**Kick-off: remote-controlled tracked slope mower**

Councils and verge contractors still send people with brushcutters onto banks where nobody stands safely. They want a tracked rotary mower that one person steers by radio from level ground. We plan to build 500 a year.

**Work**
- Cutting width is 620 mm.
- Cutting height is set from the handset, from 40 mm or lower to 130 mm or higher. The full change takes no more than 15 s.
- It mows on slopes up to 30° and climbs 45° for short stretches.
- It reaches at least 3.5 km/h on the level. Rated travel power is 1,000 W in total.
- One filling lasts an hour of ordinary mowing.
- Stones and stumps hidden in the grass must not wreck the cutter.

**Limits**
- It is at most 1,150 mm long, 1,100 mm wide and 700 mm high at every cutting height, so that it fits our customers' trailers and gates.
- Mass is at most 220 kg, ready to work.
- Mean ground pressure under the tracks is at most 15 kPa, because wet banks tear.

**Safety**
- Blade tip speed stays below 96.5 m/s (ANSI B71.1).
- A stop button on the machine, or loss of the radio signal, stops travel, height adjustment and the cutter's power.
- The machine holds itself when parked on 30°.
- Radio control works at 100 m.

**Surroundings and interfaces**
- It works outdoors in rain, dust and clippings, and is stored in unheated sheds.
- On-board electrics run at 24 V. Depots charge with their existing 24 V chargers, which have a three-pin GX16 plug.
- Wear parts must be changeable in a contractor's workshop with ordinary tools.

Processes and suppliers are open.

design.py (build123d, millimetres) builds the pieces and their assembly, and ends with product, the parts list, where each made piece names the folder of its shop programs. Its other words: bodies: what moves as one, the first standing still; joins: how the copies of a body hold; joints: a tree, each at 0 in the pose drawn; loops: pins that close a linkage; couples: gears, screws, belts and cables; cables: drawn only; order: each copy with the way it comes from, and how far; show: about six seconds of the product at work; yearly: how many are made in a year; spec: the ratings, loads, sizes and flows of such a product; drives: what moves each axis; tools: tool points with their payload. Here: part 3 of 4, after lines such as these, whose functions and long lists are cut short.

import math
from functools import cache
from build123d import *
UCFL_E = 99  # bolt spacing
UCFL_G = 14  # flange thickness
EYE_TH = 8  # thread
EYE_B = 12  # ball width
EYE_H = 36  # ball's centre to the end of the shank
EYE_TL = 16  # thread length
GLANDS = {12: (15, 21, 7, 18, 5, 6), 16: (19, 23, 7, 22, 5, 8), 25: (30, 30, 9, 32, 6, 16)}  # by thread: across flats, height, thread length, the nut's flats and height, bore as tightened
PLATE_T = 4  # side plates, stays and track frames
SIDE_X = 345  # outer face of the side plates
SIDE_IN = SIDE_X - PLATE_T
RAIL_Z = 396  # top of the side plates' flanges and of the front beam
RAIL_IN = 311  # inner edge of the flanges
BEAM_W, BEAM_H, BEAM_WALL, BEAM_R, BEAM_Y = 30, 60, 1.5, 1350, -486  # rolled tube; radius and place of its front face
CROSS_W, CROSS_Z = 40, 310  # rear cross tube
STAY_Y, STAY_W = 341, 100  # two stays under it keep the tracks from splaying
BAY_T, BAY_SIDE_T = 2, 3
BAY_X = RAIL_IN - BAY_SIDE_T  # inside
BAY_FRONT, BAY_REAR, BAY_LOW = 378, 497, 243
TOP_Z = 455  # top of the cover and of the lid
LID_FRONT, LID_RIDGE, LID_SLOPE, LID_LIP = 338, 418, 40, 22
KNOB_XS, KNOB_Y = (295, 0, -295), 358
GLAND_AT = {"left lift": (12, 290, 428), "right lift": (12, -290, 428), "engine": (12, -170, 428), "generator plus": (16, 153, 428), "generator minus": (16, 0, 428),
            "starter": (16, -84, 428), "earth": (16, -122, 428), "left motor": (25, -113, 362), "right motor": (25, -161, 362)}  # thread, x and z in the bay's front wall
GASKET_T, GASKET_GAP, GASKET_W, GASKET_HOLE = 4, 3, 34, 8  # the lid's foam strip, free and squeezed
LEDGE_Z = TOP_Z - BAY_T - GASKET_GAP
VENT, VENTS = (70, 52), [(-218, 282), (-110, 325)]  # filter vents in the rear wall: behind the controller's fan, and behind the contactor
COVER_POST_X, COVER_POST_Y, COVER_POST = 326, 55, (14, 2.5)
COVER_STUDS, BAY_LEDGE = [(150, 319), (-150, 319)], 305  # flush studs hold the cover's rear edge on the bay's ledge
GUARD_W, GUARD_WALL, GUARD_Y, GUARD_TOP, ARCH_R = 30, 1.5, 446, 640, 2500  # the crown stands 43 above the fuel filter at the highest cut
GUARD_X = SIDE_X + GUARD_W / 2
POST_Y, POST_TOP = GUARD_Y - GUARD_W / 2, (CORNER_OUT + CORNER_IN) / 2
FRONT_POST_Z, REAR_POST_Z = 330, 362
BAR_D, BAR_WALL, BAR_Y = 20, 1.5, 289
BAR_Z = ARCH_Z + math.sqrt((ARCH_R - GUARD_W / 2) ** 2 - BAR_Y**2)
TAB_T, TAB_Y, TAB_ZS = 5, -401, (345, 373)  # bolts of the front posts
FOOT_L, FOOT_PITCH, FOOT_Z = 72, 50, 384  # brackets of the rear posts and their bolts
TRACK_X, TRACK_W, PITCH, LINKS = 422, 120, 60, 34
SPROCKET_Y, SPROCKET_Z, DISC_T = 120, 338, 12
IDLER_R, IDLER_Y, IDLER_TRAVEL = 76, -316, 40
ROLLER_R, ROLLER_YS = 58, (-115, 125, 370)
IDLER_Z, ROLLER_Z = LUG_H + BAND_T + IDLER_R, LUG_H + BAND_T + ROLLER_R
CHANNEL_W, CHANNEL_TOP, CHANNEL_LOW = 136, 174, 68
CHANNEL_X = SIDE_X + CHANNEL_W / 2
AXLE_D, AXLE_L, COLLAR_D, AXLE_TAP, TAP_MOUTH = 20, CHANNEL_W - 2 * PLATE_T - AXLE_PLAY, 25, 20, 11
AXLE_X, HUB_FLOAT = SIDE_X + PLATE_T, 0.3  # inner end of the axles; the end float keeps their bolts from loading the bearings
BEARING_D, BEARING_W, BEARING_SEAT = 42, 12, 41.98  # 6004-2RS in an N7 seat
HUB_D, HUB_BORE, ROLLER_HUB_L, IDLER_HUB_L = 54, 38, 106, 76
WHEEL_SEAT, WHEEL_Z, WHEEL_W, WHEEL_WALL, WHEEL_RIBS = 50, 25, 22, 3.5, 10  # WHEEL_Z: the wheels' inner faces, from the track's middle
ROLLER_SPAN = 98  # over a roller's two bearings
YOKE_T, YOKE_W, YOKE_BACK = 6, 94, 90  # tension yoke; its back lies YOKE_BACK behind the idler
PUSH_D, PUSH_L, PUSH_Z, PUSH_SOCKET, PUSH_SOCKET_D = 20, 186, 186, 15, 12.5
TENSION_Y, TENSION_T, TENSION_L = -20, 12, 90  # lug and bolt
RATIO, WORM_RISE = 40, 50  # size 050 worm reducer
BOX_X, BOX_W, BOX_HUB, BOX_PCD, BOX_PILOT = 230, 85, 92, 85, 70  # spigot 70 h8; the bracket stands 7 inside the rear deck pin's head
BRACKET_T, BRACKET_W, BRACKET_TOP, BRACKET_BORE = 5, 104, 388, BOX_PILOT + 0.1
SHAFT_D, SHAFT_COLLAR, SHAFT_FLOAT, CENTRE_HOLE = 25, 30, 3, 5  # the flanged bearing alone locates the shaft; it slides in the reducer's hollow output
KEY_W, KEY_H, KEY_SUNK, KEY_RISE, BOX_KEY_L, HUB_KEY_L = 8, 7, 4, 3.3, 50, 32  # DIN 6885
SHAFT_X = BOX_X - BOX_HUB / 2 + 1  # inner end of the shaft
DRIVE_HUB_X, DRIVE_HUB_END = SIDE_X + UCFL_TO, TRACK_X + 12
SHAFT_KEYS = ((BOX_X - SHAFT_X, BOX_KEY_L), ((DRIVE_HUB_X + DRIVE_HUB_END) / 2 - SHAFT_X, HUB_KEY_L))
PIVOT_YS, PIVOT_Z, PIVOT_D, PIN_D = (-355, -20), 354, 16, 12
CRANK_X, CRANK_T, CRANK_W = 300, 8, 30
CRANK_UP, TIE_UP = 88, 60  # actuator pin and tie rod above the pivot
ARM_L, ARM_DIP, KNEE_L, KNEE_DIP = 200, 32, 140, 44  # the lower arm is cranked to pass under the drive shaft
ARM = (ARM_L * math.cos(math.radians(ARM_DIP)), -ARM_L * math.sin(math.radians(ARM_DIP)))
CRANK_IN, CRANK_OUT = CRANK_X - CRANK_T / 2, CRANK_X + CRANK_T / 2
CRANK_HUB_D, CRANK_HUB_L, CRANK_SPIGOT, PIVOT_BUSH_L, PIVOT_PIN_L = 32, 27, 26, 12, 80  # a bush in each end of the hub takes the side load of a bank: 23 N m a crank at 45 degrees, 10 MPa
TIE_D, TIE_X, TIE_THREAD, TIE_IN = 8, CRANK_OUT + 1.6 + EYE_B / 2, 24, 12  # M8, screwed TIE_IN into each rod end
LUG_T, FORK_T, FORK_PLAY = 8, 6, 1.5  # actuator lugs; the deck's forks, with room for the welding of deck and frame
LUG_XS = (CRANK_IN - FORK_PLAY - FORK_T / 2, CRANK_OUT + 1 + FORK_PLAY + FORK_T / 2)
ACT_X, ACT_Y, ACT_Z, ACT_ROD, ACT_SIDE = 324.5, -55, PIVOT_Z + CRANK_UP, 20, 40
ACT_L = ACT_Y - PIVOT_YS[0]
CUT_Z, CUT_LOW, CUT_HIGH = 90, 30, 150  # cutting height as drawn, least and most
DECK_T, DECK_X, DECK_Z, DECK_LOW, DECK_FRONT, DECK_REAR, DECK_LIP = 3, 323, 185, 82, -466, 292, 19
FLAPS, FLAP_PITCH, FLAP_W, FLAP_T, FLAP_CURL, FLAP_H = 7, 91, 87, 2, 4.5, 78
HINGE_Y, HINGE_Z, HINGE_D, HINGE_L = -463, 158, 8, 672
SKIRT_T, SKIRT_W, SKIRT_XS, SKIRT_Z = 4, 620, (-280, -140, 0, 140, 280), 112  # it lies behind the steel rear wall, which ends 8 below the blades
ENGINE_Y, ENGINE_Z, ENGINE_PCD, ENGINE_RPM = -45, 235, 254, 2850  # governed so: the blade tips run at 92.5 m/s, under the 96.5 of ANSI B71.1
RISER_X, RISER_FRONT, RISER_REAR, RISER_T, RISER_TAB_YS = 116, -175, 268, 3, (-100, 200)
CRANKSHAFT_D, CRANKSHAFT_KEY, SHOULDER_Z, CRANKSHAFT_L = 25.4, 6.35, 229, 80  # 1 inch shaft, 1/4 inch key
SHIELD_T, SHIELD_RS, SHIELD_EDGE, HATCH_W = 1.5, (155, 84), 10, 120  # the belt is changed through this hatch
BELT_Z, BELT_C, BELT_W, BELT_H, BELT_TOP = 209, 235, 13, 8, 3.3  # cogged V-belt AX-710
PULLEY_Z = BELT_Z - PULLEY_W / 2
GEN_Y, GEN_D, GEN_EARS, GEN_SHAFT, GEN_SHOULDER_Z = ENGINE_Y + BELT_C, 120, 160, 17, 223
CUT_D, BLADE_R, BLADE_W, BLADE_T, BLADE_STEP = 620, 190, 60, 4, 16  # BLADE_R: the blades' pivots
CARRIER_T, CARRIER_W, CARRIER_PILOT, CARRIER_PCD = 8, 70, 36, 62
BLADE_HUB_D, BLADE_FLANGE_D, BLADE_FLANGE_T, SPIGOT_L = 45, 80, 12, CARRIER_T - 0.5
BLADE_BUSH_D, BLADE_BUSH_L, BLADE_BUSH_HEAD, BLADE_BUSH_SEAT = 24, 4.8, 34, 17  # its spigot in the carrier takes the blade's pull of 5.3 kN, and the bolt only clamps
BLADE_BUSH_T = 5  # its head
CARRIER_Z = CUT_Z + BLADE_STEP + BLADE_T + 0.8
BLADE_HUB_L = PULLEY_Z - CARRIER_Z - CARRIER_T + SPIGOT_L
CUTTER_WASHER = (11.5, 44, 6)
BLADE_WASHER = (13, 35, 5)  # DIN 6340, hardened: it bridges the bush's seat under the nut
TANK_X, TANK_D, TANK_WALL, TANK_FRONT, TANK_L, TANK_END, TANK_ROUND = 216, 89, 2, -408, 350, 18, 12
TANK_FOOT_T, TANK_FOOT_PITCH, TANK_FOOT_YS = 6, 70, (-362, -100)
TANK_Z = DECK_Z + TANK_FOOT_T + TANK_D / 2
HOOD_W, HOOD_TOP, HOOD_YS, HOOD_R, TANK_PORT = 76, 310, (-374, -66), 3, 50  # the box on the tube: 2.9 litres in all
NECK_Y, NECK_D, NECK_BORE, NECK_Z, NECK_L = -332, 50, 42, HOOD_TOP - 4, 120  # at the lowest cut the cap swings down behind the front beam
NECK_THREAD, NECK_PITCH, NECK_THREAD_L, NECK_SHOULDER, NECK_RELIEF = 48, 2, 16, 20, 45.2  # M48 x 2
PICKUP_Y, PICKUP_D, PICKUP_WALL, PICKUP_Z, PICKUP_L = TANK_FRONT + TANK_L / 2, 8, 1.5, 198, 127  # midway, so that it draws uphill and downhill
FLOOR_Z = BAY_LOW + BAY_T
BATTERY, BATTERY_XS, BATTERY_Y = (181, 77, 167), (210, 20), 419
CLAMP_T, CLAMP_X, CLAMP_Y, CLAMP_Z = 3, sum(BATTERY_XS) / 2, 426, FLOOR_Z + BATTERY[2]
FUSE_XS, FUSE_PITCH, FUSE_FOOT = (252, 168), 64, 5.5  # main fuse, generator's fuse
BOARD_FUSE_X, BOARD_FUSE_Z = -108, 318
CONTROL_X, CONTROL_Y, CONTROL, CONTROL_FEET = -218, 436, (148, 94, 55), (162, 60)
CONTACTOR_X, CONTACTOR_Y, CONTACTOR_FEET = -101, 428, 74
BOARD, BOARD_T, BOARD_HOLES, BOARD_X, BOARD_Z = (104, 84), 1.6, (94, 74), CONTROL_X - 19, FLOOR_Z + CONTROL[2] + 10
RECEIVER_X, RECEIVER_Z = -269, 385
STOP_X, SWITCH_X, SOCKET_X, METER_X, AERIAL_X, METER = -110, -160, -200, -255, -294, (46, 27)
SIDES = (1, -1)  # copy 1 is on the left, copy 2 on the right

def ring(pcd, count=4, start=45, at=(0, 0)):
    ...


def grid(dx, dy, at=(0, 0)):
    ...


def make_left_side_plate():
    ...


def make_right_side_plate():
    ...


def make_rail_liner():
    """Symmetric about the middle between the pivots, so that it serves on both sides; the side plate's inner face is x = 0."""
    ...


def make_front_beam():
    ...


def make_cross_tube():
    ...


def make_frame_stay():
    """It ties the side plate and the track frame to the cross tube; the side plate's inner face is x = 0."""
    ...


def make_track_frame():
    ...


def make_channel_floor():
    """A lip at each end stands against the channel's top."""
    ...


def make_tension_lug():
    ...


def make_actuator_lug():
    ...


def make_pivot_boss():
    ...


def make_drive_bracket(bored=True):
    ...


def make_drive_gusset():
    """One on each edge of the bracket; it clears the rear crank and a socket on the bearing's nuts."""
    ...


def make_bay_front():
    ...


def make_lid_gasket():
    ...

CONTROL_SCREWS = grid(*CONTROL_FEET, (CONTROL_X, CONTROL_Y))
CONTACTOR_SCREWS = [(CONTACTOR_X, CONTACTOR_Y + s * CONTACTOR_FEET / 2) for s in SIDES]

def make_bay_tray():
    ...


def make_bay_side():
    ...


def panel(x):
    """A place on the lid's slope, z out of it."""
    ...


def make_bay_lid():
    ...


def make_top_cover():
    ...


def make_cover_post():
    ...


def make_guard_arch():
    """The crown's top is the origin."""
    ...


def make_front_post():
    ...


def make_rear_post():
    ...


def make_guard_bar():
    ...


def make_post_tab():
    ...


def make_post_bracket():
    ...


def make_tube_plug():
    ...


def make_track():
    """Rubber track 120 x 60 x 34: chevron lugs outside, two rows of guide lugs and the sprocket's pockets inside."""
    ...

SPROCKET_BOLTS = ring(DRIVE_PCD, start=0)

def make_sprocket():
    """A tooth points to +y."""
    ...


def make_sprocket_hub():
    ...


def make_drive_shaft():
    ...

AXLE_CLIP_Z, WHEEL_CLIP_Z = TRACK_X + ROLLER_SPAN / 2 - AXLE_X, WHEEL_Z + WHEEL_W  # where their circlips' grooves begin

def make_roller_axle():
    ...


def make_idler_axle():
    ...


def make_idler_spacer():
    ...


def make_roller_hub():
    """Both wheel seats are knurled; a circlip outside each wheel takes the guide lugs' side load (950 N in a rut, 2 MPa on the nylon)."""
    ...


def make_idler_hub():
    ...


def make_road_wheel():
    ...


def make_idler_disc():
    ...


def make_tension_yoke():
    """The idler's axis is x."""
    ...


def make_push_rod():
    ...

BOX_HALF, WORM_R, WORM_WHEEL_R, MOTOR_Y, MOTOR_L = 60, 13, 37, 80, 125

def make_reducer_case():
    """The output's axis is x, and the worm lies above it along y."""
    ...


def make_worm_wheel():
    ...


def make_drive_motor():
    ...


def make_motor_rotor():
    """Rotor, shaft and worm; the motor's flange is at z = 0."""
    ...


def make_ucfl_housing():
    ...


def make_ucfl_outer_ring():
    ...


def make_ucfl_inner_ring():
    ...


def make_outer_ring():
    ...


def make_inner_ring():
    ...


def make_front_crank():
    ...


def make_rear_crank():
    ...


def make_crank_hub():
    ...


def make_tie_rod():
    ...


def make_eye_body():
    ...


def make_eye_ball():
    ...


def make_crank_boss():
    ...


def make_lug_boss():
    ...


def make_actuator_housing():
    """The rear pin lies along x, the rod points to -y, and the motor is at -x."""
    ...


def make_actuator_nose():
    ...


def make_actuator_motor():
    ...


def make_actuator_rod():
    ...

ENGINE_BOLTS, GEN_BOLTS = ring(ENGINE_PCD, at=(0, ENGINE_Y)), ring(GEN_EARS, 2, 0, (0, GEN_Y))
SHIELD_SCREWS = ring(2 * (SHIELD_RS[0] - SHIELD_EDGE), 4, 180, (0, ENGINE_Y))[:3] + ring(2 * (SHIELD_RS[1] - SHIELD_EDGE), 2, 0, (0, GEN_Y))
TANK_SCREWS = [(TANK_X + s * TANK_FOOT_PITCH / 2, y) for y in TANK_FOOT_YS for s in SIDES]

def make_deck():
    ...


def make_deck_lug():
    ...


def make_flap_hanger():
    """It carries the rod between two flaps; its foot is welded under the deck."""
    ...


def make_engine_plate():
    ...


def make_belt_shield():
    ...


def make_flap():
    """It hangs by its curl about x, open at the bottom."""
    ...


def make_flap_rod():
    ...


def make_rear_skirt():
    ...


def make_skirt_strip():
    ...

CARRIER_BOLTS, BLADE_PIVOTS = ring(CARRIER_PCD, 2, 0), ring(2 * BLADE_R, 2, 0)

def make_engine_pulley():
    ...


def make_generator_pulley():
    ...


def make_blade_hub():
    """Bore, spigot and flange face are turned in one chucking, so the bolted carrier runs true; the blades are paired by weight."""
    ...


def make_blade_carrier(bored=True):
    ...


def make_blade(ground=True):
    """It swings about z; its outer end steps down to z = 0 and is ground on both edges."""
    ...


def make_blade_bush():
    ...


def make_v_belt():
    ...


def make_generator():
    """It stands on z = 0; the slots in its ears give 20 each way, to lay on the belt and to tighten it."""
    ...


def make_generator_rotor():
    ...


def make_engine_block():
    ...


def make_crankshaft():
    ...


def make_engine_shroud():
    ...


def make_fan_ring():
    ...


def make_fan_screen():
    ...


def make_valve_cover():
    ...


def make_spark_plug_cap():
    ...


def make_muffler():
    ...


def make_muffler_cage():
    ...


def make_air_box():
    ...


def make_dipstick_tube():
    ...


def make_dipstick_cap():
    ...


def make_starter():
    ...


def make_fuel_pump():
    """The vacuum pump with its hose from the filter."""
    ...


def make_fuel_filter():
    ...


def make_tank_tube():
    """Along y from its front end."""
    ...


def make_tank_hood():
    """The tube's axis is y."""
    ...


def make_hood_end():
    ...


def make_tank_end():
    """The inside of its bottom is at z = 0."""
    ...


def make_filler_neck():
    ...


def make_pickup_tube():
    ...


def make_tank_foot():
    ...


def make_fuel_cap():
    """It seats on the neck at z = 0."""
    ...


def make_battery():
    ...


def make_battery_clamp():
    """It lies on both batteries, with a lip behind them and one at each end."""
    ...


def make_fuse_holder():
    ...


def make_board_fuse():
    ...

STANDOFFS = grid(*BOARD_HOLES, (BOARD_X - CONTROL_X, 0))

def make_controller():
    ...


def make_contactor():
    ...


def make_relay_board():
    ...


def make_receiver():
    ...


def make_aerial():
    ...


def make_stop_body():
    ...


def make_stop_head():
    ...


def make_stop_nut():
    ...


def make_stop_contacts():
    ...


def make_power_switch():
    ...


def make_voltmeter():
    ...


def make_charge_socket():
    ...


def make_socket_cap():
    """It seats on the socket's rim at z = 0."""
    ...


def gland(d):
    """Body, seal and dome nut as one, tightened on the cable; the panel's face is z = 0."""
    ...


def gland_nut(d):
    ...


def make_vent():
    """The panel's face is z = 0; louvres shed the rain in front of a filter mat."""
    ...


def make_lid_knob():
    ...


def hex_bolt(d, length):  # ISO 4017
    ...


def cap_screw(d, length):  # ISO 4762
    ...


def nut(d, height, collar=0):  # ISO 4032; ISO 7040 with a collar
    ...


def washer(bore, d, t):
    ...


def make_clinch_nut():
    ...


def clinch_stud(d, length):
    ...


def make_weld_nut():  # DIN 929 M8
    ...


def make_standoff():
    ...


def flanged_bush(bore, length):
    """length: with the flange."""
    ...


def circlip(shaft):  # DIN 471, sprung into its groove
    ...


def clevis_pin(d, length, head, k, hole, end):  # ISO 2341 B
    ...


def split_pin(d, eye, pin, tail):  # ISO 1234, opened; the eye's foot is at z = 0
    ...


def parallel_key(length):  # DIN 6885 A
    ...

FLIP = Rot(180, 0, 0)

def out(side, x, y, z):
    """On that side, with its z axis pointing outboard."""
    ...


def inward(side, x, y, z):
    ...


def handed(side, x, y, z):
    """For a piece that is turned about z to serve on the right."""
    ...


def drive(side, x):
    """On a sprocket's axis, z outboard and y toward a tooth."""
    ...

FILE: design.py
def actuator(side):
    return Pos(side * ACT_X, ACT_Y, ACT_Z) * Rot(0, 90 - side * 90, 0)


def hub_ends(side, y, z, length):
    return [out(side, TRACK_X - length / 2, y, z), out(side, TRACK_X + length / 2 - BEARING_W, y, z)]


ROLLERS = [(s, y) for s in SIDES for y in ROLLER_YS]
BEARINGS = [p for s, y in ROLLERS for p in hub_ends(s, y, ROLLER_Z, ROLLER_SPAN)] + [p for s in SIDES for p in hub_ends(s, IDLER_Y, IDLER_Z, IDLER_HUB_L)]
PIVOTS = [(s, y) for y in PIVOT_YS for s in SIDES]
DECK_PINS = [(s, y + ARM[0], PIVOT_Z + ARM[1]) for s, y in PIVOTS]
ROD_ENDS = [Plane((s * TIE_X, y, PIVOT_Z + TIE_UP), (0, 0, 1), (0, y - sum(PIVOT_YS) / 2, 0)).location for s, y in PIVOTS]
FLAP_XS = [(k - (FLAPS - 1) / 2) * FLAP_PITCH for k in range(FLAPS)]
ENGINE, GENERATOR = Pos(0, ENGINE_Y, ENGINE_Z), Pos(0, GEN_Y, ENGINE_Z)
CUTTER_ENDS = [Pos(0, ENGINE_Y, 0) * Rot(0, 0, a) * Pos(BLADE_R, 0, 0) for a in (0, 180)]
CHANNEL_OUT, PUSH_Y = SIDE_X + CHANNEL_W, IDLER_Y + YOKE_BACK - YOKE_T - 3
FORK_IN, FORK_OUT = LUG_XS[0] - FORK_T / 2, LUG_XS[1] + FORK_T / 2
FUSE_STUDS, SHIELD_Z = [p for x in FUSE_XS for p in ring(FUSE_PITCH, 2, 0, (x, CLAMP_Y))], DECK_Z - DECK_T - SHIELD_T
CRANK_HUB_END = CRANK_OUT - CRANK_HUB_L
GLAND_PLACES = {size: [Pos(x, BAY_FRONT, z) * Rot(90, 0, 0) for d, x, z in GLAND_AT.values() if d == size] for size in GLANDS}
GLAND_NAMES, INSIDE_WALL = {12: "Small gland", 16: "Lead gland", 25: "Motor gland"}, Pos(0, 0, -BAY_T) * FLIP
PIN_HEADS = [out(s, FORK_OUT, y, z) if y < 0 else Pos(s * FORK_IN, y, z) * Rot(0, -s * 90, 0) for s, y, z in DECK_PINS]  # outboard in front, inboard behind
TO_REAR = Rot(-90, 0, 0)

if __name__ == "__main__":
    bay_side, track_frame, tension_lug, actuator_lug, pivot_boss, drive_bracket = make_bay_side(), make_track_frame(), make_tension_lug(), make_actuator_lug(), make_pivot_boss(), make_drive_bracket()
    arch, front_post, rear_post, guard_bar, post_tab, post_bracket, tube_plug = make_guard_arch(), make_front_post(), make_rear_post(), make_guard_bar(), make_post_tab(), make_post_bracket(), make_tube_plug()
    track, sprocket, sprocket_hub, drive_shaft, yoke, push_rod = make_track(), make_sprocket(), make_sprocket_hub(), make_drive_shaft(), make_tension_yoke(), make_push_rod()
    roller_hub, road_wheel_, roller_axle, wheel_clip, axle_clip = make_roller_hub(), make_road_wheel(), make_roller_axle(), circlip(WHEEL_SEAT), circlip(AXLE_D)
    idler_hub, idler_disc, idler_axle, idler_spacer, outer_ring, inner_ring = make_idler_hub(), make_idler_disc(), make_idler_axle(), make_idler_spacer(), make_outer_ring(), make_inner_ring()
    reducer, worm_wheel, motor, rotor = make_reducer_case(), make_worm_wheel(), make_drive_motor(), make_motor_rotor()
    flange_housing, flange_outer, flange_inner, box_key, hub_key = make_ucfl_housing(), make_ucfl_outer_ring(), make_ucfl_inner_ring(), parallel_key(BOX_KEY_L), parallel_key(HUB_KEY_L)
    front_crank, rear_crank, tie_rod, crank_boss, lug_boss, deck_lug = make_front_crank(), make_rear_crank(), make_tie_rod(), make_crank_boss(), make_lug_boss(), make_deck_lug()
    frame_stay, drive_gusset, flap_hanger, weld_nut, stud4, stud6 = make_frame_stay(), make_drive_gusset(), make_flap_hanger(), make_weld_nut(), clinch_stud(4, 16), clinch_stud(6, 16)
    rail_liner, channel_floor, crank_hub, hood_end, fuse_holder, vent = make_rail_liner(), make_channel_floor(), make_crank_hub(), make_hood_end(), make_fuse_holder(), make_vent()
    (small_gland, lead_gland, motor_gland), (small_gland_nut, lead_gland_nut, motor_gland_nut) = map(gland, GLANDS), map(gland_nut, GLANDS)
    act_housing, act_nose, act_motor, act_rod = make_actuator_housing(), make_actuator_nose(), make_actuator_motor(), make_actuator_rod()
    flap, blade, blade_bush, blade_washer, tank_end, tank_foot = make_flap(), make_blade(), make_blade_bush(), washer(*BLADE_WASHER), make_tank_end(), make_tank_foot()
    cover_post, lid_knob, clinch_nut, battery, standoff = make_cover_post(), make_lid_knob(), make_clinch_nut(), make_battery(), make_standoff()
    pivot_bush, pin_bush, pivot_pin, deck_pin = flanged_bush(PIVOT_D, PIVOT_BUSH_L), flanged_bush(PIN_D, CRANK_T + 1), clevis_pin(PIVOT_D, PIVOT_PIN_L, 25, 4.5, 4, 6), clevis_pin(PIN_D, 35, 20, 4, 3.2, 5.5)
    split_4, split_3, eye_body, eye_ball = split_pin(3.6, 7.1, PIVOT_D, 9), split_pin(2.8, 5.6, PIN_D, 8), make_eye_body(), make_eye_ball()
    m6x12, m6x20, m8x20, m8x25, m8x35 = hex_bolt(6, 12), hex_bolt(6, 20), hex_bolt(8, 20), hex_bolt(8, 25), hex_bolt(8, 35)
    m10x20, m12x40, m12x45, tension_bolt = hex_bolt(10, 20), hex_bolt(12, 40), hex_bolt(12, 45), hex_bolt(12, TENSION_L)
    cap3x6, cap5x12, cap8x16, cap8x50, cap8x70 = cap_screw(3, 6), cap_screw(5, 12), cap_screw(8, 16), cap_screw(8, 50), cap_screw(8, 70)
    lock4, lock5, lock6, lock8, lock12, thin8, nut12 = nut(4, 3.2, 1.8), nut(5, 4.7, 1.5), nut(6, 5.2, 1.8), nut(8, 6.8, 2.4), nut(12, 10.8, 3.6), nut(8, 4), nut(12, 10.8)
    washer6, washer8, washer12, washer16, penny, end_washer = washer(6.4, 17, GASKET_GAP), washer(8.4, 16, 1.6), washer(13, 24, 2.5), washer(17, 30, 3), washer(10.5, 40, 1.5), washer(10.5, 36, 4)
    motor_places = [Pos(s * BOX_X, SPROCKET_Y + MOTOR_Y, SPROCKET_Z + WORM_RISE) * TO_REAR * Rot(0, 0, 90 + s * 90) for s in SIDES]
    key_place = lambda s, k: drive(s, SHAFT_X + SHAFT_KEYS[k][0]) * Pos(0, SHAFT_D / 2 - KEY_SUNK, 0) * Rot(-90, 0, 90)
    assembly = Compound(children=[
        Pos(SIDE_X, 0, 0) * make_left_side_plate(),  # Left side plate-1
        Pos(-SIDE_X, 0, 0) * make_right_side_plate(),  # Right side plate-1
        *[handed(s, SIDE_IN, sum(PIVOT_YS) / 2, 0) * rail_liner for s in SIDES],  # Rail liner
        Pos(0, BEAM_Y, RAIL_Z - BEAM_H / 2) * make_front_beam(),  # Front beam-1
        Pos(0, BAY_FRONT - CROSS_W / 2, CROSS_Z) * make_cross_tube(),  # Cross tube-1
        *[handed(s, SIDE_IN, STAY_Y + PLATE_T / 2, 0) * frame_stay for s in SIDES],  # Frame stay
        *[Pos(s * CHANNEL_X, 0, 0) * track_frame for s in SIDES],  # Track frame
        *[Pos(s * CHANNEL_X, 0, 0) * channel_floor for s in SIDES],  # Channel floor
        *[Pos(s * TRACK_X, TENSION_Y + TENSION_T, PUSH_Z) * Rot(90, 0, 0) * tension_lug for s in SIDES],  # Tension lug
        *[Pos(s * (SIDE_X + LUG_T / 2), ACT_Y, ACT_Z) * actuator_lug for s in SIDES],  # Actuator lug
        *[inward(s, SIDE_IN, y, PIVOT_Z) * pivot_boss for s, y in PIVOTS],  # Pivot boss
        *[handed(s, BOX_X + BOX_W / 2, SPROCKET_Y, SPROCKET_Z) * drive_bracket for s in SIDES],  # Drive bracket
        *[handed(s, BOX_X + BOX_W / 2, SPROCKET_Y + k * (BRACKET_W + BRACKET_T) / 2, SPROCKET_Z) * drive_gusset for s in SIDES for k in SIDES],  # Drive gusset
        *[Pos(s * COVER_POST_X, COVER_POST_Y, RAIL_Z - PLATE_T) * FLIP * weld_nut for s in SIDES],  # Rail nut
        Pos(0, 0, 0) * make_bay_front(),  # Bay front-1
        Pos(0, 0, 0) * make_bay_tray(),  # Bay tray-1
        *[Pos(s * (BAY_X + BAY_SIDE_T / 2), 0, 0) * bay_side for s in SIDES],  # Bay side
        *[Pos(x, KNOB_Y, LEDGE_Z - BAY_T) * FLIP * clinch_nut for x in KNOB_XS],  # Clinch nut
        *[place * small_gland for place in GLAND_PLACES[12]],  # Small gland
        *[place * INSIDE_WALL * small_gland_nut for place in GLAND_PLACES[12]],  # Small gland nut
        *[place * lead_gland for place in GLAND_PLACES[16]],  # Lead gland
        *[place * INSIDE_WALL * lead_gland_nut for place in GLAND_PLACES[16]],  # Lead gland nut
        *[place * motor_gland for place in GLAND_PLACES[25]],  # Motor gland
        *[place * INSIDE_WALL * motor_gland_nut for place in GLAND_PLACES[25]],  # Motor gland nut
        *[Pos(x, BAY_REAR, z) * TO_REAR * vent for x, z in VENTS],  # Vent
        Pos(0, KNOB_Y, LEDGE_Z) * make_lid_gasket(),  # Lid gasket-1
        Pos(0, 0, 0) * make_bay_lid(),  # Bay lid-1
        *[Pos(x, KNOB_Y, TOP_Z) * lid_knob for x in KNOB_XS],  # Lid knob
        Pos(0, 0, 0) * make_top_cover(),  # Top cover-1
        *[Pos(s * COVER_POST_X, COVER_POST_Y, RAIL_Z) * cover_post for s in SIDES],  # Cover post
        *[Pos(s * COVER_POST_X, COVER_POST_Y, TOP_Z) * cap8x70 for s in SIDES],  # Cover screw
        *[Pos(*p, TOP_Z) * FLIP * stud6 for p in COVER_STUDS],  # Cover stud
        *[Pos(*p, LEDGE_Z) * washer6 for p in COVER_STUDS],  # Cover washer
        *[Pos(*p, LEDGE_Z - BAY_T) * FLIP * lock6 for p in COVER_STUDS],  # Cover nut
        *[Pos(s * GUARD_X, 0, GUARD_TOP) * arch for s in SIDES],  # Guard arch
        *[Pos(s * GUARD_X, -POST_Y, FRONT_POST_Z) * Rot(0, 0, 180) * front_post for s in SIDES],  # Front post
        *[Pos(s * GUARD_X, POST_Y, REAR_POST_Z) * rear_post for s in SIDES],  # Rear post

        *[out(1, -SIDE_X, y, BAR_Z) * guard_bar for y in (-BAR_Y, BAR_Y)],  # Guard bar
        *[Pos(s * (SIDE_X + TAB_T / 2), 0, 0) * post_tab for s in SIDES],  # Post tab
        *[handed(s, RAIL_IN, POST_Y, REAR_POST_Z) * post_bracket for s in SIDES],  # Post bracket
        *[Pos(s * GUARD_X, -POST_Y, FRONT_POST_Z) * FLIP * tube_plug for s in SIDES],  # Tube plug
        *[out(s, SIDE_X + TAB_T, TAB_Y, z) * m8x20 for s in SIDES for z in TAB_ZS],  # Front guard bolt
        *[inward(s, SIDE_IN, TAB_Y, z) * weld_nut for s in SIDES for z in TAB_ZS],  # Front guard nut
        *[inward(s, BAY_X, POST_Y + k * FOOT_PITCH / 2, FOOT_Z) * m8x20 for s in SIDES for k in SIDES],  # Rear guard bolt
        *[out(s, RAIL_IN + PLATE_T, POST_Y + k * FOOT_PITCH / 2, FOOT_Z) * lock8 for s in SIDES for k in SIDES],  # Rear guard nut
        *[Pos(s * TRACK_X, 0, 0) * track for s in SIDES],  # Track
        *[out(s, TRACK_X, y, ROLLER_Z) * roller_hub for s, y in ROLLERS],  # Roller hub
        *[place(s, TRACK_X + k * WHEEL_Z, y, ROLLER_Z) * road_wheel_ for s, y in ROLLERS for place, k in ((inward, -1), (out, 1))],  # Road wheel
        *[place(s, TRACK_X + k * WHEEL_CLIP_Z, y, ROLLER_Z) * wheel_clip for s, y in ROLLERS for place, k in ((inward, -1), (out, 1))],  # Wheel circlip
        *[out(s, AXLE_X, y, ROLLER_Z) * roller_axle for s, y in ROLLERS],  # Roller axle
        *[out(s, AXLE_X + AXLE_CLIP_Z, y, ROLLER_Z) * axle_clip for s, y in ROLLERS],  # Axle circlip
        *[place(s, x, y, ROLLER_Z) * m10x20 for s, y in ROLLERS for place, x in ((inward, SIDE_X), (out, CHANNEL_OUT))],  # Roller bolt
        *[place * outer_ring for place in BEARINGS],  # Bearing outer ring
        *[place * inner_ring for place in BEARINGS],  # Bearing inner ring
        *[out(s, TRACK_X, IDLER_Y, IDLER_Z) * idler_hub for s in SIDES],  # Idler hub
        *[out(s, TRACK_X, IDLER_Y, IDLER_Z) * idler_disc for s in SIDES],  # Idler disc
        *[out(s, AXLE_X, IDLER_Y, IDLER_Z) * idler_axle for s in SIDES],  # Idler axle
        *[inward(s, AXLE_X + AXLE_L, IDLER_Y, IDLER_Z) * idler_spacer for s in SIDES],  # Idler spacer
        *[place(s, x, IDLER_Y, IDLER_Z) * penny for s in SIDES for place, x in ((inward, SIDE_X), (out, CHANNEL_OUT))],  # Idler washer
        *[place(s, x, IDLER_Y, IDLER_Z) * m10x20 for s in SIDES for place, x in ((inward, SIDE_X - 1.5), (out, CHANNEL_OUT + 1.5))],  # Idler bolt
        *[Pos(s * TRACK_X, IDLER_Y, IDLER_Z) * yoke for s in SIDES],  # Tension yoke
        *[Pos(s * TRACK_X, PUSH_Y, PUSH_Z) * TO_REAR * push_rod for s in SIDES],  # Push rod
        *[Pos(s * TRACK_X, PUSH_Y + PUSH_L - PUSH_SOCKET + TENSION_L, PUSH_Z) * TO_REAR * tension_bolt for s in SIDES],  # Tension bolt
        *[Pos(s * TRACK_X, TENSION_Y + TENSION_T, PUSH_Z) * TO_REAR * nut12 for s in SIDES],  # Tension nut
        *[Pos(s * BOX_X, SPROCKET_Y, SPROCKET_Z) * reducer for s in SIDES],  # Reducer case
        *[drive(s, BOX_X) * worm_wheel for s in SIDES],  # Worm wheel
        *[place * motor for place in motor_places],  # Drive motor
        *[place * rotor for place in motor_places],  # Motor rotor
        *[out(s, BOX_X + BOX_W / 2 + BRACKET_T, *p) * cap8x16 for s in SIDES for p in ring(BOX_PCD, at=(SPROCKET_Y, SPROCKET_Z))],  # Reducer screw
        *[drive(s, SHAFT_X) * drive_shaft for s in SIDES],  # Drive shaft
        *[key_place(s, 0) * box_key for s in SIDES],  # Reducer key
        *[key_place(s, 1) * hub_key for s in SIDES],  # Hub key
        *[out(s, SIDE_X, SPROCKET_Y, SPROCKET_Z) * Rot(0, 0, 90) * flange_housing for s in SIDES],  # Flange bearing housing
        *[drive(s, SIDE_X) * flange_outer for s in SIDES],  # Flange bearing outer ring
        *[drive(s, SIDE_X) * flange_inner for s in SIDES],  # Flange bearing inner ring
        *[out(s, SIDE_X + UCFL_G, SPROCKET_Y + k * UCFL_E / 2, SPROCKET_Z) * washer12 for s in SIDES for k in SIDES],  # Flange washer
        *[out(s, SIDE_X + UCFL_G + 2.5, SPROCKET_Y + k * UCFL_E / 2, SPROCKET_Z) * m12x40 for s in SIDES for k in SIDES],  # Flange bolt
        *[inward(s, SIDE_IN, SPROCKET_Y + k * UCFL_E / 2, SPROCKET_Z) * lock12 for s in SIDES for k in SIDES],  # Flange nut
        *[drive(s, DRIVE_HUB_X) * sprocket_hub for s in SIDES],  # Sprocket hub
        *[drive(s, TRACK_X) * sprocket for s in SIDES],  # Sprocket
        *[drive(s, TRACK_X + DISC_T / 2) * Pos(*p) * m8x25 for s in SIDES for p in SPROCKET_BOLTS],  # Sprocket bolt
        *[drive(s, DRIVE_HUB_END) * end_washer for s in SIDES],  # Shaft washer
        *[drive(s, DRIVE_HUB_END + 4) * m10x20 for s in SIDES],  # Shaft bolt
        *[Pos(s * CRANK_X, PIVOT_YS[0], PIVOT_Z) * front_crank for s in SIDES],  # Front crank
        *[Pos(s * CRANK_X, PIVOT_YS[1], PIVOT_Z) * rear_crank for s in SIDES],  # Rear crank
        *[inward(s, CRANK_OUT, y, PIVOT_Z) * crank_hub for s, y in PIVOTS],  # Crank hub
        *[place(s, x, y, PIVOT_Z) * pivot_bush for s, y in PIVOTS for place, x in ((out, CRANK_OUT), (inward, CRANK_HUB_END))],  # Pivot bush
        *[out(s, SIDE_X, y, PIVOT_Z) * pivot_pin for s, y in PIVOTS],  # Pivot pin
        *[inward(s, CRANK_HUB_END - 1.1, y, PIVOT_Z) * washer16 for s, y in PIVOTS],  # Pivot washer
        *[out(s, SIDE_X - PIVOT_PIN_L + 6, y + PIVOT_D / 2, PIVOT_Z) * TO_REAR * split_4 for s, y in PIVOTS],  # Pivot split pin
        *[out(s, CRANK_OUT, y, z) * pin_bush for s, y, z in DECK_PINS],  # Deck bush
        *[place * deck_pin for place in PIN_HEADS],  # Deck pin
        *[place * Pos(0, 0, FORK_IN - FORK_OUT) * FLIP * washer12 for place in PIN_HEADS],  # Deck washer
        *[place * Pos(0, PIN_D / 2, -29.5) * TO_REAR * split_3 for place in PIN_HEADS],  # Deck split pin
        *[Pos(s * TIE_X, sum(PIVOT_YS) / 2, PIVOT_Z + TIE_UP) * TO_REAR * tie_rod for s in SIDES],  # Tie rod
        *[place * eye_body for place in ROD_ENDS],  # Rod end body
        *[place * eye_ball for place in ROD_ENDS],  # Rod end ball
        *[place * Pos(0, 0, -EYE_H) * FLIP * thin8 for place in ROD_ENDS],  # Jam nut
        *[out(s, TIE_X + EYE_B / 2, y, PIVOT_Z + TIE_UP) * m8x35 for s, y in PIVOTS],  # Tie bolt
        *[out(s, CRANK_OUT, y, PIVOT_Z + TIE_UP) * washer8 for s, y in PIVOTS],  # Tie washer
        *[inward(s, CRANK_IN, y, PIVOT_Z + TIE_UP) * lock8 for s, y in PIVOTS],  # Tie nut
        *[actuator(s) * act_housing for s in SIDES],  # Actuator housing
        *[actuator(s) * act_nose for s in SIDES],  # Actuator nose
        *[actuator(s) * act_motor for s in SIDES],  # Actuator motor
        *[actuator(s) * act_rod for s in SIDES],  # Actuator rod
        *[out(s, CRANK_OUT, PIVOT_YS[0], ACT_Z) * crank_boss for s in SIDES],  # Crank boss
        *[inward(s, SIDE_X, ACT_Y, ACT_Z) * lug_boss for s in SIDES],  # Lug boss
        *[place * cap8x50 for s in SIDES for place in (out(s, ACT_X + ACT_ROD / 2 + 0.2, PIVOT_YS[0], ACT_Z), inward(s, ACT_X - ACT_ROD / 2 - 0.2, ACT_Y, ACT_Z))],  # Actuator screw
        *[place * lock8 for s in SIDES for place in (inward(s, CRANK_IN, PIVOT_YS[0], ACT_Z), out(s, SIDE_X + LUG_T, ACT_Y, ACT_Z))],  # Actuator nut
        Pos(0, 0, 0) * make_deck(),  # Deck-1
        *[Pos(s * x, y, z) * deck_lug for s, y, z in DECK_PINS for x in LUG_XS],  # Deck lug
        Pos(0, 0, 0) * make_engine_plate(),  # Engine plate-1
        *[Pos(*p, ENGINE_Z - RISER_T) * FLIP * weld_nut for p in GEN_BOLTS],  # Generator nut
        *[Pos(*p, DECK_Z) * clinch_nut for p in SHIELD_SCREWS],  # Shield nut
        Pos(0, 0, SHIELD_Z) * make_belt_shield(),  # Belt shield-1
        *[Pos(*p, SHIELD_Z) * FLIP * m6x12 for p in SHIELD_SCREWS],  # Shield screw
        *[Pos(x + FLAP_PITCH / 2, HINGE_Y, HINGE_Z) * flap_hanger for x in FLAP_XS[:-1]],  # Flap hanger
        *[Pos(x, HINGE_Y, HINGE_Z) * flap for x in FLAP_XS],  # Flap
        out(1, 0, HINGE_Y, HINGE_Z) * make_flap_rod(),  # Flap rod-1
        *[out(s, DECK_X, HINGE_Y, HINGE_Z) * lock8 for s in SIDES],  # Flap nut
        Pos(0, DECK_REAR + SKIRT_T, SKIRT_Z) * Rot(90, 0, 0) * make_rear_skirt(),  # Rear skirt-1
        Pos(0, DECK_REAR + SKIRT_T + BAY_T, SKIRT_Z) * Rot(90, 0, 0) * make_skirt_strip(),  # Skirt strip-1
        *[Pos(x, DECK_REAR + SKIRT_T + BAY_T, SKIRT_Z) * TO_REAR * m6x20 for x in SKIRT_XS],  # Skirt screw
        *[Pos(x, DECK_REAR - DECK_T, SKIRT_Z) * TO_REAR * FLIP * lock6 for x in SKIRT_XS],  # Skirt nut
        ENGINE * make_engine_block(),  # Engine block-1
        ENGINE * make_crankshaft(),  # Crankshaft-1
        ENGINE * make_engine_shroud(),  # Engine shroud-1
        ENGINE * make_fan_ring(),  # Fan ring-1
        ENGINE * make_fan_screen(),  # Fan screen-1
        ENGINE * make_valve_cover(),  # Valve cover-1
        ENGINE * make_spark_plug_cap(),  # Spark plug cap-1
        ENGINE * make_muffler(),  # Muffler-1
        ENGINE * make_muffler_cage(),  # Muffler cage-1
        ENGINE * make_air_box(),  # Air box-1
        ENGINE * make_dipstick_tube(),  # Dipstick tube-1
        ENGINE * make_dipstick_cap(),  # Dipstick cap-1
        ENGINE * make_starter(),  # Starter-1
        ENGINE * make_fuel_pump(),  # Fuel pump-1
        ENGINE * make_fuel_filter(),  # Fuel filter-1
        *[Pos(*p, ENGINE_Z - RISER_T) * FLIP * m10x20 for p in ENGINE_BOLTS],  # Engine bolt
        Pos(0, ENGINE_Y, PULLEY_Z) * make_engine_pulley(),  # Engine pulley-1
        Pos(0, ENGINE_Y, BELT_Z) * make_v_belt(),  # V-belt-1
        GENERATOR * make_generator(),  # Generator-1
        GENERATOR * make_generator_rotor(),  # Generator rotor-1
        Pos(0, GEN_Y, PULLEY_Z) * make_generator_pulley(),  # Generator pulley-1
        Pos(0, GEN_Y, PULLEY_Z) * FLIP * washer(6.4, 25, 3),  # Pulley washer-1
        Pos(0, GEN_Y, PULLEY_Z - 3) * FLIP * hex_bolt(6, 16),  # Pulley screw-1
        *[GENERATOR * Pos(*p, 10) * washer8 for p in ring(GEN_EARS, 2, 0)],  # Generator washer
        *[GENERATOR * Pos(*p, 11.6) * m8x25 for p in ring(GEN_EARS, 2, 0)],  # Generator bolt
        Pos(0, ENGINE_Y, PULLEY_Z - BLADE_HUB_L) * make_blade_hub(),  # Blade hub-1
        Pos(0, ENGINE_Y, CARRIER_Z) * make_blade_carrier(),  # Blade carrier-1
        *[Pos(0, ENGINE_Y, CARRIER_Z) * Pos(*p) * FLIP * m8x20 for p in CARRIER_BOLTS],  # Carrier bolt
        Pos(0, ENGINE_Y, CARRIER_Z) * FLIP * washer(*CUTTER_WASHER),  # Cutter washer-1
        Pos(0, ENGINE_Y, CARRIER_Z - CUTTER_WASHER[2]) * FLIP * hex_bolt(11.1, 63.5),  # Cutter bolt-1
        *[place * Pos(0, 0, CUT_Z) * blade for place in CUTTER_ENDS],  # Blade
        *[place * Pos(0, 0, CARRIER_Z - BLADE_BUSH_L) * blade_bush for place in CUTTER_ENDS],  # Blade bush
        *[place * Pos(0, 0, CARRIER_Z - BLADE_BUSH_L - BLADE_BUSH_T) * FLIP * m12x45 for place in CUTTER_ENDS],  # Blade bolt
        *[place * Pos(0, 0, CARRIER_Z + CARRIER_T) * blade_washer for place in CUTTER_ENDS],  # Blade washer
        *[place * Pos(0, 0, CARRIER_Z + CARRIER_T + BLADE_WASHER[2]) * lock12 for place in CUTTER_ENDS],  # Blade nut
        Pos(TANK_X, TANK_FRONT, TANK_Z) * make_tank_tube(),  # Tank tube-1
        *[Pos(TANK_X, TANK_FRONT + TANK_L / 2 + s * (TANK_L / 2 + TANK_END - TANK_WALL), TANK_Z) * Rot(s * 90, 0, 0) * tank_end for s in SIDES],  # Tank end
        Pos(TANK_X, 0, TANK_Z) * make_tank_hood(),  # Tank hood-1
        *[Pos(TANK_X, y + s * TANK_WALL / 2, TANK_Z) * hood_end for s, y in zip(SIDES, HOOD_YS)],  # Hood end
        Pos(TANK_X, NECK_Y, NECK_Z) * make_filler_neck(),  # Filler neck-1
        Pos(TANK_X, PICKUP_Y, PICKUP_Z) * make_pickup_tube(),  # Pickup tube-1
        *[Pos(TANK_X, y, DECK_Z) * tank_foot for y in TANK_FOOT_YS],  # Tank foot
        *[Pos(*p, DECK_Z - DECK_T) * FLIP * m6x20 for p in TANK_SCREWS],  # Tank screw
        *[Pos(*p, DECK_Z + TANK_FOOT_T) * lock6 for p in TANK_SCREWS],  # Tank nut
        Pos(TANK_X, NECK_Y, NECK_Z + NECK_L) * make_fuel_cap(),  # Fuel cap-1
        *[Pos(x, BATTERY_Y, FLOOR_Z) * battery for x in BATTERY_XS],  # Battery
        Pos(CLAMP_X, CLAMP_Y, CLAMP_Z) * make_battery_clamp(),  # Battery clamp-1
        Pos(CLAMP_X, CLAMP_Y, CLAMP_Z + CLAMP_T) * hex_bolt(8, 190),  # Clamp bolt-1
        Pos(CLAMP_X, CLAMP_Y, BAY_LOW) * FLIP * lock8,  # Clamp nut-1
        Pos(FUSE_XS[0], CLAMP_Y, CLAMP_Z + CLAMP_T) * fuse_holder,  # Fuse holder-1
        Pos(FUSE_XS[1], CLAMP_Y, CLAMP_Z + CLAMP_T) * fuse_holder,  # Generator fuse-1
        Pos(BOARD_FUSE_X, BAY_FRONT + BAY_T, BOARD_FUSE_Z) * TO_REAR * make_board_fuse(),  # Board fuse-1
        *[Pos(*p, CLAMP_Z) * stud4 for p in FUSE_STUDS],  # Fuse stud
        *[Pos(*p, CLAMP_Z + CLAMP_T + FUSE_FOOT) * lock4 for p in FUSE_STUDS],  # Fuse nut
        Pos(CONTROL_X, CONTROL_Y, FLOOR_Z) * make_controller(),  # Controller-1
        Pos(CONTACTOR_X, CONTACTOR_Y, FLOOR_Z) * make_contactor(),  # Contactor-1
        *[Pos(*p, FLOOR_Z + 3) * cap5x12 for p in CONTROL_SCREWS + CONTACTOR_SCREWS],  # Bay screw
        *[Pos(*p, BAY_LOW) * FLIP * lock5 for p in CONTROL_SCREWS + CONTACTOR_SCREWS],  # Bay nut
        *[Pos(*p, BOARD_Z - 10) * standoff for p in grid(*BOARD_HOLES, (BOARD_X, CONTROL_Y))],  # Standoff
        Pos(BOARD_X, CONTROL_Y, BOARD_Z) * make_relay_board(),  # Relay board-1
        *[Pos(*p, BOARD_Z + BOARD_T) * cap3x6 for p in grid(*BOARD_HOLES, (BOARD_X, CONTROL_Y))],  # Board screw
        Pos(RECEIVER_X, BAY_FRONT + BAY_T, RECEIVER_Z) * TO_REAR * make_receiver(),  # Receiver-1
        panel(STOP_X) * make_stop_body(),  # Stop button body-1
        panel(STOP_X) * make_stop_head(),  # Stop button head-1
        panel(STOP_X) * make_stop_nut(),  # Stop button nut-1
        panel(STOP_X) * make_stop_contacts(),  # Stop button contacts-1
        panel(SWITCH_X) * make_power_switch(),  # Power switch-1
        panel(METER_X) * make_voltmeter(),  # Voltmeter-1
        panel(SOCKET_X) * Pos(0, 0, -BAY_T) * make_charge_socket(),  # Charge socket-1
        panel(SOCKET_X) * nut(16, 2.5),  # Socket nut-1
        panel(SOCKET_X) * Pos(0, 0, 11.5 - BAY_T) * make_socket_cap(),  # Socket cap-1
        panel(AERIAL_X) * make_aerial(),  # Aerial-1
        panel(AERIAL_X) * Pos(0, 0, -BAY_T) * FLIP * thin8,  # Aerial nut-1
    ])


# ================================================================ product
ORANGE, BLACK, ZINC = "#f07818 paint", "black paint", "zinc steel"
S235, S355, TURNED = "mild steel S235", "structural steel S355", "free-cutting steel 11SMnPb30"
NAMES = ("left", "right")


def made(name, material, finish, **more):
    return {name: {"folder": name.lower().replace(" ", "_"), "material": material, "finish": finish, **more}}


def bought(name, what, material=None, finish=None, grams=None, **more):
    return {name: {"bought": what, **{k: v for k, v in dict(material=material, finish=finish, grams=grams).items() if v}, **more}}


def thread(male, d, pitch, start, end):
    return {"male": male, "d": d, "pitch": pitch, "from": list(start), "to": list(end)}


def c(name, *numbers):
    return [f"{name}-{k}" for k in numbers or (1,)]


def every(name, count):
    return c(name, *range(1, count + 1))


def share(name, k, each):
    """The k-th lot of so many copies, counted from 0."""
    return c(name, *range(k * each + 1, (k + 1) * each + 1))


def crank_turn(height):
    """Degrees about +x that set the blades at that height."""
    return ARM_DIP - math.degrees(math.asin((CUT_Z - height - ARM[1]) / ARM_L))


def stroke(height):
    a = math.radians(crank_turn(height))
    return round(math.hypot(ACT_L + CRANK_UP * math.sin(a), CRANK_UP * (1 - math.cos(a))) - ACT_L, 1)


ENGINE_UNIT = f"petrol engine 452 cc, one cylinder, four-stroke, 9 kW at 3600 rpm, governor set to {ENGINE_RPM} rpm, automatic choke, ignition stop lead, 24 V starter motor with solenoid, vertical shaft 25.4 mm"
GEARMOTOR = f"brushless gear motor 24 V 500 W 3000 rpm with Hall sensors, thermistor, 4 N m spring-applied brake and worm reducer 050, {RATIO}:1"
ACTUATOR = "electric linear actuator 24 V, 1500 N, 6 mm/s, stroke 65, with end switches"
UCFL, BALL = "oval flanged bearing unit UCFL205, shaft 25, bolts 99 apart", "sealed ball bearing 6004-2RS, 20 x 42 x 12"
DYNAMO, STOP = "brushless generator 28 V 1500 W at 4000 rpm with rectifier and regulator", "low emergency stop button for a 22 mm hole, mushroom 40 x 30 high, twist release, 2 NC, 24 V 10 A"
SOCKET, ROD_END = "charging socket GX16, 3 pins, 7 A", "female rod end M8, right-hand, bore 8, 10 kN"
ENGINE_PARTS = {"Engine block": ("aluminium", "aluminium", 13200), "Crankshaft": ("steel", "bright steel", 10500), "Engine shroud": ("pp", "#2b2b2e plastic", 1100), "Fan ring": ("pp", "#d8262c plastic", 60),
                "Fan screen": ("pp", "black plastic", 70), "Valve cover": ("aluminium", "aluminium", 250), "Spark plug cap": ("steel", "nickel", 60), "Muffler": ("steel", BLACK, 1500),
                "Muffler cage": ("steel", BLACK, 230), "Air box": ("pp", "#2b2b2e plastic", 600), "Dipstick tube": ("pa6", "black plastic", 90), "Dipstick cap": ("pa6", "yellow plastic", 30),
                "Starter": ("steel", BLACK, 1700), "Fuel pump": ("pa6", "black plastic", 130), "Fuel filter": ("pa6", "white plastic", 20)}

pieces = {}
for name in ("Left side plate", "Right side plate", "Front beam", "Cross tube", "Track frame", "Tension lug", "Actuator lug", "Pivot boss", "Drive bracket", "Bay front", "Bay tray", "Bay side", "Bay lid", "Top cover",
             "Frame stay", "Drive gusset", "Lug boss", "Tension yoke", "Push rod", "Tank tube", "Filler neck", "Pickup tube", "Tank foot", "Rail liner", "Channel floor", "Tank hood", "Hood end"):
    pieces |= made(name, S235, ORANGE)
for name in ("Guard arch", "Front post", "Rear post", "Guard bar", "Post tab", "Post bracket", "Idler hub", "Idler disc", "Deck", "Deck lug", "Engine plate", "Belt shield", "Flap", "Flap hanger"):
    pieces |= made(name, S235, BLACK)
for name in ("Cover post", "Roller hub", "Tie rod", "Flap rod", "Skirt strip", "Battery clamp", "Crank boss", "Crank hub", "Blade hub"):
    pieces |= made(name, S235, ZINC)
for name in ("Roller axle", "Idler axle", "Idler spacer", "Sprocket hub", "Engine pulley", "Generator pulley"):
    pieces |= made(name, TURNED, ZINC)
for entry in (
    made("Front crank", S355, ZINC), made("Rear crank", S355, ZINC), made("Sprocket", S355, "dark grey paint"), made("Blade carrier", S355, ZINC), made("Tank end", "steel DC01", ORANGE),
    made("Drive shaft", "steel C45", "blackened steel"), made("Blade", "wear steel 450 HB", BLACK), made("Blade bush", "alloy steel 42CrMo4", "blackened steel"),
    made("Road wheel", "PA6", "#d5dade plastic"), made("Rear skirt", "rubber", "black rubber"), made("Lid gasket", "foam", "black rubber"), made("Relay board", "FR4", "green plastic"),
    bought("Track", "rubber track 120 x 60 x 34 with steel cords and cross bars", "rubber", "black rubber", 9500),
    bought("V-belt", "cogged V-belt AX, 13 x 8, inside length 710", "rubber", "black rubber", 78, flexible=True),
    *[bought(name, ENGINE_UNIT, *data) for name, data in ENGINE_PARTS.items()],
    bought("Reducer case", GEARMOTOR, "aluminium", BLACK, 2100, threads=[thread(False, 8, 1.25, (s * BOX_W / 2, *p), (s * (BOX_W / 2 - 14), *p)) for s in SIDES for p in ring(BOX_PCD)]),
    bought("Worm wheel", GEARMOTOR, "bronze on steel", "brass", 1100), bought("Drive motor", GEARMOTOR, "aluminium", BLACK, 3300), bought("Motor rotor", GEARMOTOR, "steel", "bright steel", 1300),
    bought("Flange bearing housing", UCFL, "cast iron", "dark grey paint", 430), bought("Flange bearing outer ring", UCFL, "bearing steel 100Cr6", "bright steel", 105), bought("Flange bearing inner ring", UCFL, "bearing steel 100Cr6", "bright steel", 86),
    bought("Bearing outer ring", BALL, "bearing steel 100Cr6", "bright steel", 45), bought("Bearing inner ring", BALL, "bearing steel 100Cr6", "bright steel", 24),
    bought("Actuator housing", ACTUATOR, "aluminium", "aluminium", 450), bought("Actuator nose", ACTUATOR, "pa6", "black plastic", 15), bought("Actuator motor", ACTUATOR, "steel", ZINC, 300), bought("Actuator rod", ACTUATOR, "stainless steel", "chrome", 277),
    bought("Generator", DYNAMO, "aluminium", "aluminium", 2900), bought("Generator rotor", DYNAMO, "steel", "bright steel", 1800, threads=[thread(False, 6, 1, (0, 0, PULLEY_Z + 1 - ENGINE_Z), (0, 0, PULLEY_Z + 19 - ENGINE_Z))]),
    bought("Fuel cap", "vented fuel cap M48 x 2 with gasket and roll-over valve", "pa6", "black plastic", 55, threads=[thread(False, NECK_THREAD, NECK_PITCH, (0, 0, -NECK_THREAD_L), (0, 0, 0))]),
    bought("Battery", "gel lead battery 12 V 20 Ah, 181 x 77 x 167", "abs", "black plastic", 6200), bought("Board fuse", "sealed in-line holder with 10 A mini blade fuse", "pa6", "black plastic", 12),
    *[bought(name, f"bolt-down fuse holder with {amps} A fuse", "pa6", "black plastic", 45) for name, amps in (("Fuse holder", 125), ("Generator fuse", 80))],
    bought("Controller", "two-channel brushless motor controller 24 V, current limit 2 x 50 A, adjustable ramp, with two brake outputs, two thermistor inputs and a fan", "aluminium", "#d9d6c8 paint", 900, threads=[thread(False, 3, 0.5, (*p, CONTROL[2]), (*p, CONTROL[2] - 8)) for p in STANDOFFS]),
    bought("Contactor", "sealed DC contactor 24 V 200 A", "pa6", "black plastic", 300), bought("Receiver", "radio receiver 2.4 GHz, 8 channels, 5 V", "abs", "black plastic", 15),
    bought("Stop button body", STOP, "pa6", "black plastic", 14, threads=[thread(True, 22, 1.5, (0, 0, -13), (0, 0, -0.5))]), bought("Stop button head", STOP, "pa6", "red plastic", 14),
    bought("Stop button nut", STOP, "pa6", "grey plastic", 4, threads=[thread(False, 22, 1.5, (0, 0, -8), (0, 0, -2))]), bought("Stop button contacts", STOP, "pa6", "grey plastic", 28),
    bought("Power switch", "snap-in rocker switch, round, 20 mm, 24 V 15 A, IP65 with panel seal", "pa6", "black plastic", 5), bought("Voltmeter", "snap-in panel voltmeter 0 to 100 V, cut-out 46 x 27, IP65 with panel seal", "abs", "black plastic", 20),
    bought("Charge socket", SOCKET, "zinc alloy", "nickel", 12, threads=[thread(True, 16, 1, (0, 0, 0), (0, 0, 11.5))]), bought("Socket nut", SOCKET, "brass", "nickel", 1.4, threads=[thread(False, 16, 1, (0, 0, 0), (0, 0, 2.5))]),
    bought("Socket cap", "screw cap with gasket for a GX16 socket", "zinc alloy", "nickel", 6, threads=[thread(False, 16, 1, (0, 0, -6), (0, 0, 0))]),
    bought("Aerial", "stub aerial 2.4 GHz, 24 high, M8 stud, 0.3 m coaxial lead", "abs", "black plastic", 12, threads=[thread(True, 8, 1.25, (0, 0, 0), (0, 0, -10))]),
    *[bought(name, "hexagon weld nut DIN 929 M8", "mild steel", finish, 5, threads=[thread(False, 8, 1.25, (0, 0, -0.8), (0, 0, 6.5))]) for name, finish in (("Rail nut", ORANGE), ("Front guard nut", ORANGE), ("Generator nut", BLACK))],
    *[bought(name, f"cable gland M{d} x 1.5, nylon, IP68", "pa6", "black plastic", grams, threads=[thread(True, d, 1.5, (0, 0, 0), (0, 0, -GLANDS[d][2]))]) for (d, name), grams in zip(GLAND_NAMES.items(), (3, 5, 14))],
    *[bought(f"{name} nut", f"lock nut for a cable gland M{d} x 1.5, nylon", "pa6", "black plastic", grams, threads=[thread(False, d, 1.5, (0, 0, 0), (0, 0, GLANDS[d][4]))]) for (d, name), grams in zip(GLAND_NAMES.items(), (1, 1.3, 2.6))],
    bought("Vent", "snap-in louvred vent with filter mat, IP54, cut-out 70 x 52", "abs", "black plastic", 22),
    bought("Tube plug", "tube end plug or cap, plug for tube 30 x 30 x 1-2.5", "polyethylene", "black plastic", 4.9),
    bought("Lid knob", "star knob 38 mm with stud M6 x 12, chrome", "zinc alloy", "chrome", 45, threads=[thread(True, 6, 1, (0, 0, 0), (0, 0, -12))]),
    bought("Standoff", "male-female hexagon standoff M3 x 10 + 6, 5 across flats, brass", "brass", "brass", 2, threads=[thread(True, 3, 0.5, (0, 0, 0), (0, 0, -6)), thread(False, 3, 0.5, (0, 0, 10), (0, 0, 3))]),
    bought("Reducer key", "parallel key DIN6885 A 8 x 7 x 50, steel C45", "steel C45", "bright steel", 21), bought("Hub key", "parallel key DIN6885 A 8 x 7 x 32, steel C45", "steel C45", "bright steel", 13),
    bought("Pivot bush", "flanged composite bush 16 x 18 x 12, flange 24, steel-backed with PTFE lining", "steel", "bright steel", 6.3), bought("Deck bush", "flanged plain bush 12 x 14 x 9, flange 20, plastic", "filled pa6", "dark grey plastic", 0.8),
    bought("Pivot pin", f"clevis pin ISO2341 B 16 x {PIVOT_PIN_L}, 4 mm cross hole, zinc-plated", "free-cutting steel", ZINC, 141), bought("Deck pin", "clevis pin ISO2341 B 12 x 35, 3.2 mm cross hole, zinc-plated", "free-cutting steel", ZINC, 40),
    bought("Pivot split pin", "split pin 4 x 25, ISO 1234", "mild steel", ZINC, 2.9, set=True), bought("Deck split pin", "split pin 3.2 x 20, ISO 1234", "mild steel", ZINC, 1.4, set=True),
    bought("Rod end body", ROD_END, "zinc steel", ZINC, 32.7, threads=[thread(False, EYE_TH, 1.25, (0, 0, -EYE_H), (0, 0, EYE_TL - EYE_H))]), bought("Rod end ball", ROD_END, "bearing steel", "chrome", 10.3),
    bought("Idler washer", "large or penny washer M10, 40 x 1.5, zinc steel", "mild steel", "brass", 14), bought("Shaft washer", "shaft end washer 10.5 x 36 x 4, zinc steel", "mild steel", ZINC, 29),
    bought("Wheel circlip", "shaft circlip DIN 471 50 x 2, groove 47 x 2.15", "spring steel", "blackened steel", 9.8), bought("Axle circlip", "shaft circlip DIN 471 20 x 1.2, groove 19 x 1.3", "spring steel", "blackened steel", 1.3),
    bought("Cover washer", "thick washer DIN 7349 M6, 6.4 x 17 x 3, zinc steel", "mild steel", ZINC, 4.6), bought("Cutter washer", "hardened blade washer 11.5 x 44 x 6, zinc steel", "steel C45", ZINC, 67), bought("Pulley washer", "shaft end washer 6.4 x 25 x 3, zinc steel", "mild steel", ZINC, 11),
    bought("Blade washer", "hardened washer DIN 6340 M12, 13 x 35 x 5, zinc steel", "steel C45", ZINC, 33),
    bought("Cutter bolt", "hexagon bolt 7/16-20 UNF x 2 1/2 in, grade 8", "steel", ZINC, 58, threads=[thread(True, 11.1, 1.27, (0, 0, 0), (0, 0, -63.5))]),
):
    pieces |= entry

for size, names in {  # hexagon bolts are class 8.8 (the blade bolts 10.9, their nuts 10), socket screws 12.9
    "ISO4017 M6x12": ("Shield screw",), "ISO4017 M6x16": ("Pulley screw",), "ISO4017 M6x20": ("Skirt screw", "Tank screw"), "ISO4017 M8x20": ("Front guard bolt", "Rear guard bolt", "Carrier bolt"),
    "ISO4017 M8x25": ("Sprocket bolt", "Generator bolt"), "ISO4017 M8x35": ("Tie bolt",), "ISO4017 M8x190": ("Clamp bolt",), "ISO4017 M10x20": ("Roller bolt", "Idler bolt", "Shaft bolt", "Engine bolt"),
    "ISO4017 M12x40": ("Flange bolt",), "ISO4017 M12x45": ("Blade bolt",), f"ISO4017 M12x{TENSION_L}": ("Tension bolt",),
    "ISO4762 M3x6": ("Board screw",), "ISO4762 M5x12": ("Bay screw",), "ISO4762 M8x16": ("Reducer screw",), "ISO4762 M8x50": ("Actuator screw",), "ISO4762 M8x70": ("Cover screw",),
    "STUD M4x16": ("Fuse stud",), "STUD M6x16": ("Cover stud",), "CLINCH M6": ("Clinch nut", "Shield nut"), "ISO4035 M8": ("Jam nut", "Aerial nut"), "ISO4032 M12": ("Tension nut",),
    "ISO10511 M4": ("Fuse nut",), "ISO7040 M5": ("Bay nut",), "ISO7040 M6": ("Cover nut", "Skirt nut", "Tank nut"),
    "ISO7040 M8": ("Rear guard nut", "Actuator nut", "Tie nut", "Flap nut", "Clamp nut"), "ISO7040 M12": ("Flange nut", "Blade nut"),
    "ISO7089 M8": ("Tie washer", "Generator washer"), "ISO7089 M12": ("Flange washer", "Deck washer"), "ISO7089 M16": ("Pivot washer",),
}.items():
    for name in names:
        pieces |= bought(name, size)
for name in ("Roller bolt", "Idler bolt", "Tension bolt"):
    pieces[name]["finish"] = "blackened steel"
for name in ("Cover screw", "Actuator screw"):
    pieces[name]["finish"] = ZINC
pieces["Blade hub"]["threads"] = [thread(False, 8, 1.25, (*p, SPIGOT_L), (*p, SPIGOT_L + BLADE_FLANGE_T)) for p in CARRIER_BOLTS]
pieces["Tension lug"]["threads"] = [thread(False, 12, 1.75, (0, 0, 0), (0, 0, TENSION_T))]
pieces["Engine block"]["threads"] = [thread(False, 10, 1.5, (*p, 0), (*p, 22)) for p in ring(ENGINE_PCD)]
pieces["Crankshaft"]["threads"] = [thread(False, 11.1, 1.27, (0, 0, SHOULDER_Z - CRANKSHAFT_L - ENGINE_Z), (0, 0, SHOULDER_Z - CRANKSHAFT_L - ENGINE_Z + 36))]

ACROSS, UPRIGHT, ALONG, CLOCKWISE = [1, 0, 0], [0, 0, 1], [0, 1, 0], [0, 0, -1]  # the engine turns clockwise, seen from above
SLOPE = [0, math.sin(math.radians(LID_SLOPE)), math.cos(math.radians(LID_SLOPE))]
UNDER_SLOPE = [-v for v in SLOPE]
SIDE_PLATES = ("Left side plate-1", "Right side plate-1")
ENGINE_COPIES = [f"{name}-1" for name in ENGINE_PARTS]
TANK = c("Tank tube") + every("Tank end", 2) + c("Tank hood") + every("Hood end", 2) + every("Tank foot", 2) + c("Filler neck") + c("Pickup tube")
CRANK_FITTINGS = ("Crank hub", "Deck bush", "Tie bolt", "Tie washer", "Rod end ball", "Tie nut")
bodies = {"frame": list(SIDE_PLATES)}
joints, loops, couples, drives, joins = [], [], [], [], []


def hinge(name, on, copies, at, axis, **more):
    bodies[name] = copies
    joints.append({"name": name, "type": "hinge", "on": on, "moves": name, "at": list(at), "axis": axis, **more})


def join(how, first, others):
    joins.extend([first, other, how] for other in others)
